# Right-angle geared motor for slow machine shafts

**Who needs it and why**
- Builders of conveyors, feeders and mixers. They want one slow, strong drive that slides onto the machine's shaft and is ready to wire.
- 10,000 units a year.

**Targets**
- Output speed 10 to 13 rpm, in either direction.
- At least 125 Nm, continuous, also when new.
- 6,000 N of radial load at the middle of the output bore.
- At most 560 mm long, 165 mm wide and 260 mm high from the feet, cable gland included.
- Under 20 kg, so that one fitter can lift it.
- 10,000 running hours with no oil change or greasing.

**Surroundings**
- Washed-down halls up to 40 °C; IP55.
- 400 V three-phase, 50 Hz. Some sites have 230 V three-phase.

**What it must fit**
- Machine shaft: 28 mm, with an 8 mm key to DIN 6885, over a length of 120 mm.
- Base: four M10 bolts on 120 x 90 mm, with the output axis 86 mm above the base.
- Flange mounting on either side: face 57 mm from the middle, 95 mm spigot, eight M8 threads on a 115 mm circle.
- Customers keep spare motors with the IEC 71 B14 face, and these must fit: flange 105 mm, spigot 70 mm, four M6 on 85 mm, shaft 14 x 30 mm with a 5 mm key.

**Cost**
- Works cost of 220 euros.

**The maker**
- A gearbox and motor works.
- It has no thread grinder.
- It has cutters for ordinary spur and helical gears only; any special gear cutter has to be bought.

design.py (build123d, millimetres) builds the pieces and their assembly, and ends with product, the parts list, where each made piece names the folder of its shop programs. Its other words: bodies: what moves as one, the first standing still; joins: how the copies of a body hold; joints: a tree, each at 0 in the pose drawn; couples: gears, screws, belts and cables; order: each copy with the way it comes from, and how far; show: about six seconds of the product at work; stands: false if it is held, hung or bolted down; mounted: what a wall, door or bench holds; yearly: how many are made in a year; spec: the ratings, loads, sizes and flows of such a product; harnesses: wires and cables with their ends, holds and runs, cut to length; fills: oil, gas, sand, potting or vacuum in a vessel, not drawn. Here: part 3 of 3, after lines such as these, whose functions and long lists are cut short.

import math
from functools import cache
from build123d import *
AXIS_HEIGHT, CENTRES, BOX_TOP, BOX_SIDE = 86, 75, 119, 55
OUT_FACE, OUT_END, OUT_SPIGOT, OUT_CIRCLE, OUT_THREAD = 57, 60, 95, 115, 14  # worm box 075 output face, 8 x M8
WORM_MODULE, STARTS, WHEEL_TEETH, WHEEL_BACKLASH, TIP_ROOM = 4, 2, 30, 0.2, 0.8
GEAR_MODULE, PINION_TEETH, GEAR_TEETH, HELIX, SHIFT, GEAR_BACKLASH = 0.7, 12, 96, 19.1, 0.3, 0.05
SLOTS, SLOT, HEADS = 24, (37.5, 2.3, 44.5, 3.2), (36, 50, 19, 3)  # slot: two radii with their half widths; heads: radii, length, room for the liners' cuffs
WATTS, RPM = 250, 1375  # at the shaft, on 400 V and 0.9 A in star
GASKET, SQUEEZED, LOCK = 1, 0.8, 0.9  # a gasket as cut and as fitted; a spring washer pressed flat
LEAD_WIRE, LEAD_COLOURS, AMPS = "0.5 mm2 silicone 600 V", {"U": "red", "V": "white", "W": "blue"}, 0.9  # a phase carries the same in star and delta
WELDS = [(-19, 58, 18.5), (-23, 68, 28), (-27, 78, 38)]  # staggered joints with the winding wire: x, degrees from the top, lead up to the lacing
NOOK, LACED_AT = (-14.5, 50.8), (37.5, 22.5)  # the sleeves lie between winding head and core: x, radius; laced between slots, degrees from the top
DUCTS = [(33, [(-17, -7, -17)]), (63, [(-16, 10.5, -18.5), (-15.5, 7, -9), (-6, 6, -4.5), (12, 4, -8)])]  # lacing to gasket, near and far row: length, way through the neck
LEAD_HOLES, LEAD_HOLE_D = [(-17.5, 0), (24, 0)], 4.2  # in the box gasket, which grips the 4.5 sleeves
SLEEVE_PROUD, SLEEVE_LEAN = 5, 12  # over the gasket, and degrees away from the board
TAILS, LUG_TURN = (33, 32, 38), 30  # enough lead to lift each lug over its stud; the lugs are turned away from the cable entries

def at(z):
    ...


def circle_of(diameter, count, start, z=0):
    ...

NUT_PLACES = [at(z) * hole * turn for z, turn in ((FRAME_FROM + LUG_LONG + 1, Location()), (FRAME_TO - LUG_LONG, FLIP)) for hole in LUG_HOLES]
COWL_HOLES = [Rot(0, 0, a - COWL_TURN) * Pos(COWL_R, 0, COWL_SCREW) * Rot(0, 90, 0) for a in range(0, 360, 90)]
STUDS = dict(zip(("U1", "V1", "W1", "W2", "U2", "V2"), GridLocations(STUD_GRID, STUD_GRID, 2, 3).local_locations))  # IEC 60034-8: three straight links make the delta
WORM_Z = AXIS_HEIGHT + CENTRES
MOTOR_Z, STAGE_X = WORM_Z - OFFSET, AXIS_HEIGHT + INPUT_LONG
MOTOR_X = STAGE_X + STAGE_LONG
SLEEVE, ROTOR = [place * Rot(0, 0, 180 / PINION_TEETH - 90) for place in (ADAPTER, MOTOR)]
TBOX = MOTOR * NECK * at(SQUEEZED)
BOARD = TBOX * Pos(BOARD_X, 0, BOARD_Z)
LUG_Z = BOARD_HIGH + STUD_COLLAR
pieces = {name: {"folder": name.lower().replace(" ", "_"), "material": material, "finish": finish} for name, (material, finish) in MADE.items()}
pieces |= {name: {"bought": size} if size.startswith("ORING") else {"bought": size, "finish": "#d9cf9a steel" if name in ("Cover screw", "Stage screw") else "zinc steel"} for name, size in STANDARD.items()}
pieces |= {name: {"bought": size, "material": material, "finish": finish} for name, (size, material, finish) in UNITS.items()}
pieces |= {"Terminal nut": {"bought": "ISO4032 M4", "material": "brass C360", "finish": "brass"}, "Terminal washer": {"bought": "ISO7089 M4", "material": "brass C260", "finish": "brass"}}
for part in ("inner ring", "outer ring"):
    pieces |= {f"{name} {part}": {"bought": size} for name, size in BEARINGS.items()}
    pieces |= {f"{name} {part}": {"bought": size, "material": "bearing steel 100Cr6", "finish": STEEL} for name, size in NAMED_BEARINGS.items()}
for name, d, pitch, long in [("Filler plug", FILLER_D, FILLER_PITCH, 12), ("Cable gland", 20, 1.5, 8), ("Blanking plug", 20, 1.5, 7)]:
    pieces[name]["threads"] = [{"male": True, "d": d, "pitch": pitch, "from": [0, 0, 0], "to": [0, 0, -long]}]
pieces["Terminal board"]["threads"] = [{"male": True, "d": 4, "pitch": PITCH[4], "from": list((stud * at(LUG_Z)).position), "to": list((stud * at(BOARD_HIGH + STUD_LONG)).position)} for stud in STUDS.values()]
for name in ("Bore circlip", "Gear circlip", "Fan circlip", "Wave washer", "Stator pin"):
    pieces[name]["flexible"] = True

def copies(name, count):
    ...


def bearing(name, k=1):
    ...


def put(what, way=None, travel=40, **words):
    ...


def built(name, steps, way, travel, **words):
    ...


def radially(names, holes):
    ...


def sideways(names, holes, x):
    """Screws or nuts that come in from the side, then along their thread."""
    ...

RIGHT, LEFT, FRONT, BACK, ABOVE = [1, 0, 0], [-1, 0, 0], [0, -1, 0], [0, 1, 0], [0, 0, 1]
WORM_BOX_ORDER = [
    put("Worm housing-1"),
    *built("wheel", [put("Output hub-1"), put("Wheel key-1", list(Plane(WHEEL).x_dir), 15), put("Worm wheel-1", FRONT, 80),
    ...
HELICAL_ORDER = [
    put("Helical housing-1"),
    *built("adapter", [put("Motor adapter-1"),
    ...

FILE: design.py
MOTOR_ORDER = [
    put("Motor frame-1"), *built("stator", [put("Stator core-1"), put("Stator winding-1", in_place="wound")], RIGHT, 112), put("Stator pin-1", ABOVE, 20),
    *built("flange shield", [put("Flange shield-1"), put("Motor seal-1", LEFT, 10)], LEFT, 10),
    *radially(copies("Shield nut", 7), NUT_PLACES), put([*copies("Shield bolt", 7)[:3], "Shield screw-1"], LEFT, 30),
    *built("rotor", [put("Motor shaft-1"), *built("cage", [put("Rotor core-1"), put("Rotor cage-1", RIGHT, 80)], LEFT, 160),  # the cage is cast into the core
                     put(bearing("Motor bearing", 1), LEFT, 55), put(bearing("Motor bearing", 2), RIGHT, 50)], RIGHT, 180),
    put("Wave washer-1", RIGHT), put("Rear shield-1", RIGHT, 60), put(copies("Shield bolt", 7)[3:], RIGHT, 30),
    put("Motor seal-2", RIGHT), put("Fan-1", RIGHT, 30), put("Fan circlip-1", RIGHT, 12), put("Fan cowl-1", RIGHT, 70),
    *radially(copies("Cowl screw", 4), COWL_HOLES),
    put("Rating plate-1", FRONT, 15), put(copies("Plate screw", 2), FRONT, 15), put("Box gasket-1", ABOVE), put("Terminal box-1", ABOVE),
    put("Earth washer-1", ABOVE), put("Earth washer-2", ABOVE), put(copies("Spring washer", 5), ABOVE), put(copies("Box screw", 4), ABOVE, 45), put("Terminal board-1", ABOVE), put([*copies("Board screw", 2), "Earth screw-1"], ABOVE),
    put(copies("Terminal washer", 6), ABOVE), put(copies("Terminal nut", 6), ABOVE), put("Terminal washer-7", ABOVE), *[put(link, ABOVE) for link in copies("Terminal link", 3)],
    put(copies("Terminal washer", 13)[7:], ABOVE), put(copies("Spring washer", 15)[9:], ABOVE), put(copies("Terminal nut", 12)[6:], ABOVE),
    put(["Cable gland-1", "Blanking plug-1"], FRONT, 15), put("Lid gasket-1", ABOVE, 10), put("Terminal lid-1", ABOVE, 10),
    put(copies("Spring washer", 9)[5:], ABOVE, 10), put(copies("Lid screw", 4), ABOVE, 20),
    put("Motor key-1", list(Plane(ROTOR).x_dir), 70), put(copies("Motor stud", 4), LEFT, 45)]
PRESSED = {  # wheel rim and stator core are shrunk, and the stator pin grips by its own spring
    "Worm housing-1": ["Far bearing outer ring-1", "Input bearing outer ring-1", "Output seal-2", "End cap-1"],
    "Output cover-1": ["Output seal-1"], "Input flange-1": ["Input seal-1"], "Helical cover-1": ["Gear shaft seal-1"], "Motor adapter-1": ["Sleeve seal-1"],
    "Worm-1": ["Far bearing inner ring-1", "Input bearing inner ring-1"], "Output hub-1": ["Worm wheel-1", *copies("Output bearing inner ring", 2)],
    "Gear shaft-1": ["Helical gear-1", "Bearing 6004 inner ring-1", "Bearing 6202 inner ring-1"], "Pinion sleeve-1": ["Bearing 6201 inner ring-1", "Bearing 6005 inner ring-1"],
    "Motor frame-1": ["Stator core-1", "Stator pin-1"], "Flange shield-1": ["Motor seal-1"], "Rear shield-1": ["Motor seal-2"],
    "Motor shaft-1": ["Rotor core-1", "Fan-1", *copies("Motor bearing inner ring", 2)]}


def in_box(*point):
    return list((TBOX * Pos(point)).position)


def on_head(x, radius, angle, way):
    """A place on the winding's head, so many degrees from the top toward the back, and the way from there to the top."""
    radial = Vector(ABOVE).rotate(Axis.X, -angle)
    return {"at": list(Vector(TBOX.position.X + x, 0, MOTOR_Z) + radial * radius), way: list(radial.rotate(Axis.X, math.copysign(90, angle)))}


def leads(name, row):
    """The three winding ends that go to one row of studs. Each is welded to its lead under a sleeve of its own; the three are laced to the head in one
    glass sleeve and varnished with it. They lie folded on the head while the stator goes in, and get their lugs (DIN 46234 4-1, with marked shrink
    sleeves) once they are through the gasket."""
    studs, side, (duct, way) = list(STUDS)[3 * row:3 * row + 3], 2 * row - 1, DUCTS[row]
    grip, rise = Vector(in_box(*LEAD_HOLES[row], -SQUEEZED / 2)), Vector(ABOVE).rotate(Axis.Y, side * SLEEVE_LEAN)
    laced = round(NOOK[1] * math.radians(LACED_AT[0] - LACED_AT[1]), 1)
    holds = {f"lacing {k}": {"tie": "Stator winding-1", **on_head(*NOOK, side * angle, "along")} for k, angle in enumerate(LACED_AT, 1)}
    holds["gasket"] = {"by": "Box gasket-1", "at": list(grip), "along": list(rise), "after": "Box gasket-1"}
    holds["fork"] = {"at": list(grip + rise * SLEEVE_PROUD), "along": list(rise)}
    runs = [{"via": ["lacing 1", laced, "lacing 2", duct, *[in_box(*point) for point in way], "gasket", SLEEVE_PROUD, "fork"], "cover": "white sleeve", "dressed": True}]
    ends, wires = {}, []
    for stud, (x, angle, long), tail in zip(studs, WELDS, TAILS):
        weld = f"{stud} coil"
        ends[weld] = {"on": "Stator winding-1", "by": "weld", **on_head(x, HEADS[1] + 1, side * angle, "out")}
        ends[stud] = {"on": "Terminal board-1", "by": "ring M4", "at": list((BOARD * STUDS[stud] * at(LUG_Z)).position), "row": ABOVE,
                      "out": list(Vector(side, 0).rotate(Axis.Z, side * LUG_TURN)), "after": "Board screw-1", "fitted_in_place": True}
        runs += [{"via": [weld, long, "lacing 1"], "cover": "white sleeve"}, ["fork", tail, stud]]
        wires.append([stud, f"{weld}.1", f"{stud}.1", f"{LEAD_WIRE} {LEAD_COLOURS[stud[0]]}", AMPS])
    return {"name": name, "after": "Stator winding-1", "ends": ends, "holds": holds, "runs": runs, "wires": wires}


RATIO = GEAR_TEETH / PINION_TEETH * WHEEL_TEETH / STARTS
product = {
    "name": "Helical worm gear motor", "yearly": 10000, "pieces": pieces, "stands": False, "mounted": ["Worm housing-1"],
    "bodies": {  # motor shaft and sleeve, and gear shaft and worm, slide together on keys and count as one body each
        "frame": ["Worm housing-1"],
        "rotor": ["Motor shaft-1", "Motor key-1", "Rotor core-1", "Rotor cage-1", "Fan-1", "Fan circlip-1", "Pinion sleeve-1",
                  *copies("Motor bearing inner ring", 2), "Bearing 6201 inner ring-1", "Bearing 6005 inner ring-1"],
        "worm": ["Worm-1", "Gear shaft-1", "Helical gear-1", "Gear key-1", "Worm key-1", "Gear circlip-1", "Bearing 6004 inner ring-1", "Bearing 6202 inner ring-1",
                 "Far bearing inner ring-1", "Input bearing inner ring-1"],
        "wheel": ["Output hub-1", "Worm wheel-1", "Wheel key-1", *copies("Output bearing inner ring", 2)]},
    "joins": [[seat, part, "press"] for seat, parts in PRESSED.items() for part in parts]
    + [["Rotor cage-1", "Rotor core-1", "overmould"], ["Stator winding-1", "Stator core-1", "glue"], ["Label-1", "Helical housing-1", "glue"]],  # the winding is held by its varnish
    "joints": [{"name": "motor", "type": "hinge", "on": "frame", "moves": "rotor", "at": [MOTOR_X, 0, MOTOR_Z], "axis": RIGHT},
               {"name": "worm", "type": "hinge", "on": "frame", "moves": "worm", "at": [0, 0, WORM_Z], "axis": RIGHT},
               {"name": "output", "type": "hinge", "on": "frame", "moves": "wheel", "at": [0, 0, AXIS_HEIGHT], "axis": FRONT}],
    "couples": [{"follows": "worm", "drive": "motor", "ratio": -PINION_TEETH / GEAR_TEETH, "between": ["Helical gear-1", "Pinion sleeve-1"]},
                {"follows": "output", "drive": "worm", "ratio": STARTS / WHEEL_TEETH, "between": ["Worm wheel-1", "Worm-1"]}],  # the worm does not lock itself
    "harnesses": [leads("Phase starts", 0), leads("Phase ends", 1)],  # supply cable, fuses, contactor and overload relay are the installer's
    "order": [*WORM_BOX_ORDER, *built("helical stage", HELICAL_ORDER, RIGHT, 60), *sideways(copies("Stage screw", 4), circle_of(1, 4, 45), -16.2),
              *built("motor", MOTOR_ORDER, RIGHT, 40), *sideways(copies("Motor nut", 4), circle_of(1, 4, 45), -6.1)],
    "show": [{"move": {"motor": 360 * RATIO}, "seconds": round(60 * RATIO / RPM, 1), "steady": True}],
    "fills": [{"in": "Worm housing-1", "of": "synthetic oil", "litres": 0.62}, {"in": "Helical housing-1", "of": "synthetic oil", "litres": 0.12}],  # polyglycol VG 320, up to the lowest rollers and balls
    "spec": {"volts": 400, "watts": WATTS, "ip": 55, "size": [509, 146, 232], "grams": 18000,
             "mates": [["Output hub-1", "keyed hub 28"], ["Output cover-1", "worm box 075", [0, -OUT_FACE, AXIS_HEIGHT], FRONT],
                       ["Worm housing-1", "worm box 075", [0, OUT_FACE, AXIS_HEIGHT], BACK], ["Motor adapter-1", "IEC 71 B14 input"], ["Input flange-1", "IEC 80 B14 input"]],
             "work": [{"drive": "motor", "by": "motor", "out": "output", "newtons": 150000, "rated": round(30000 * WATTS / RPM / math.pi)}],
             "loads": [{"joint": "output", "newton_metres": 150}, {"on": "Output hub-1", "newtons": 7300, "way": [0, 0, -1]}]}}
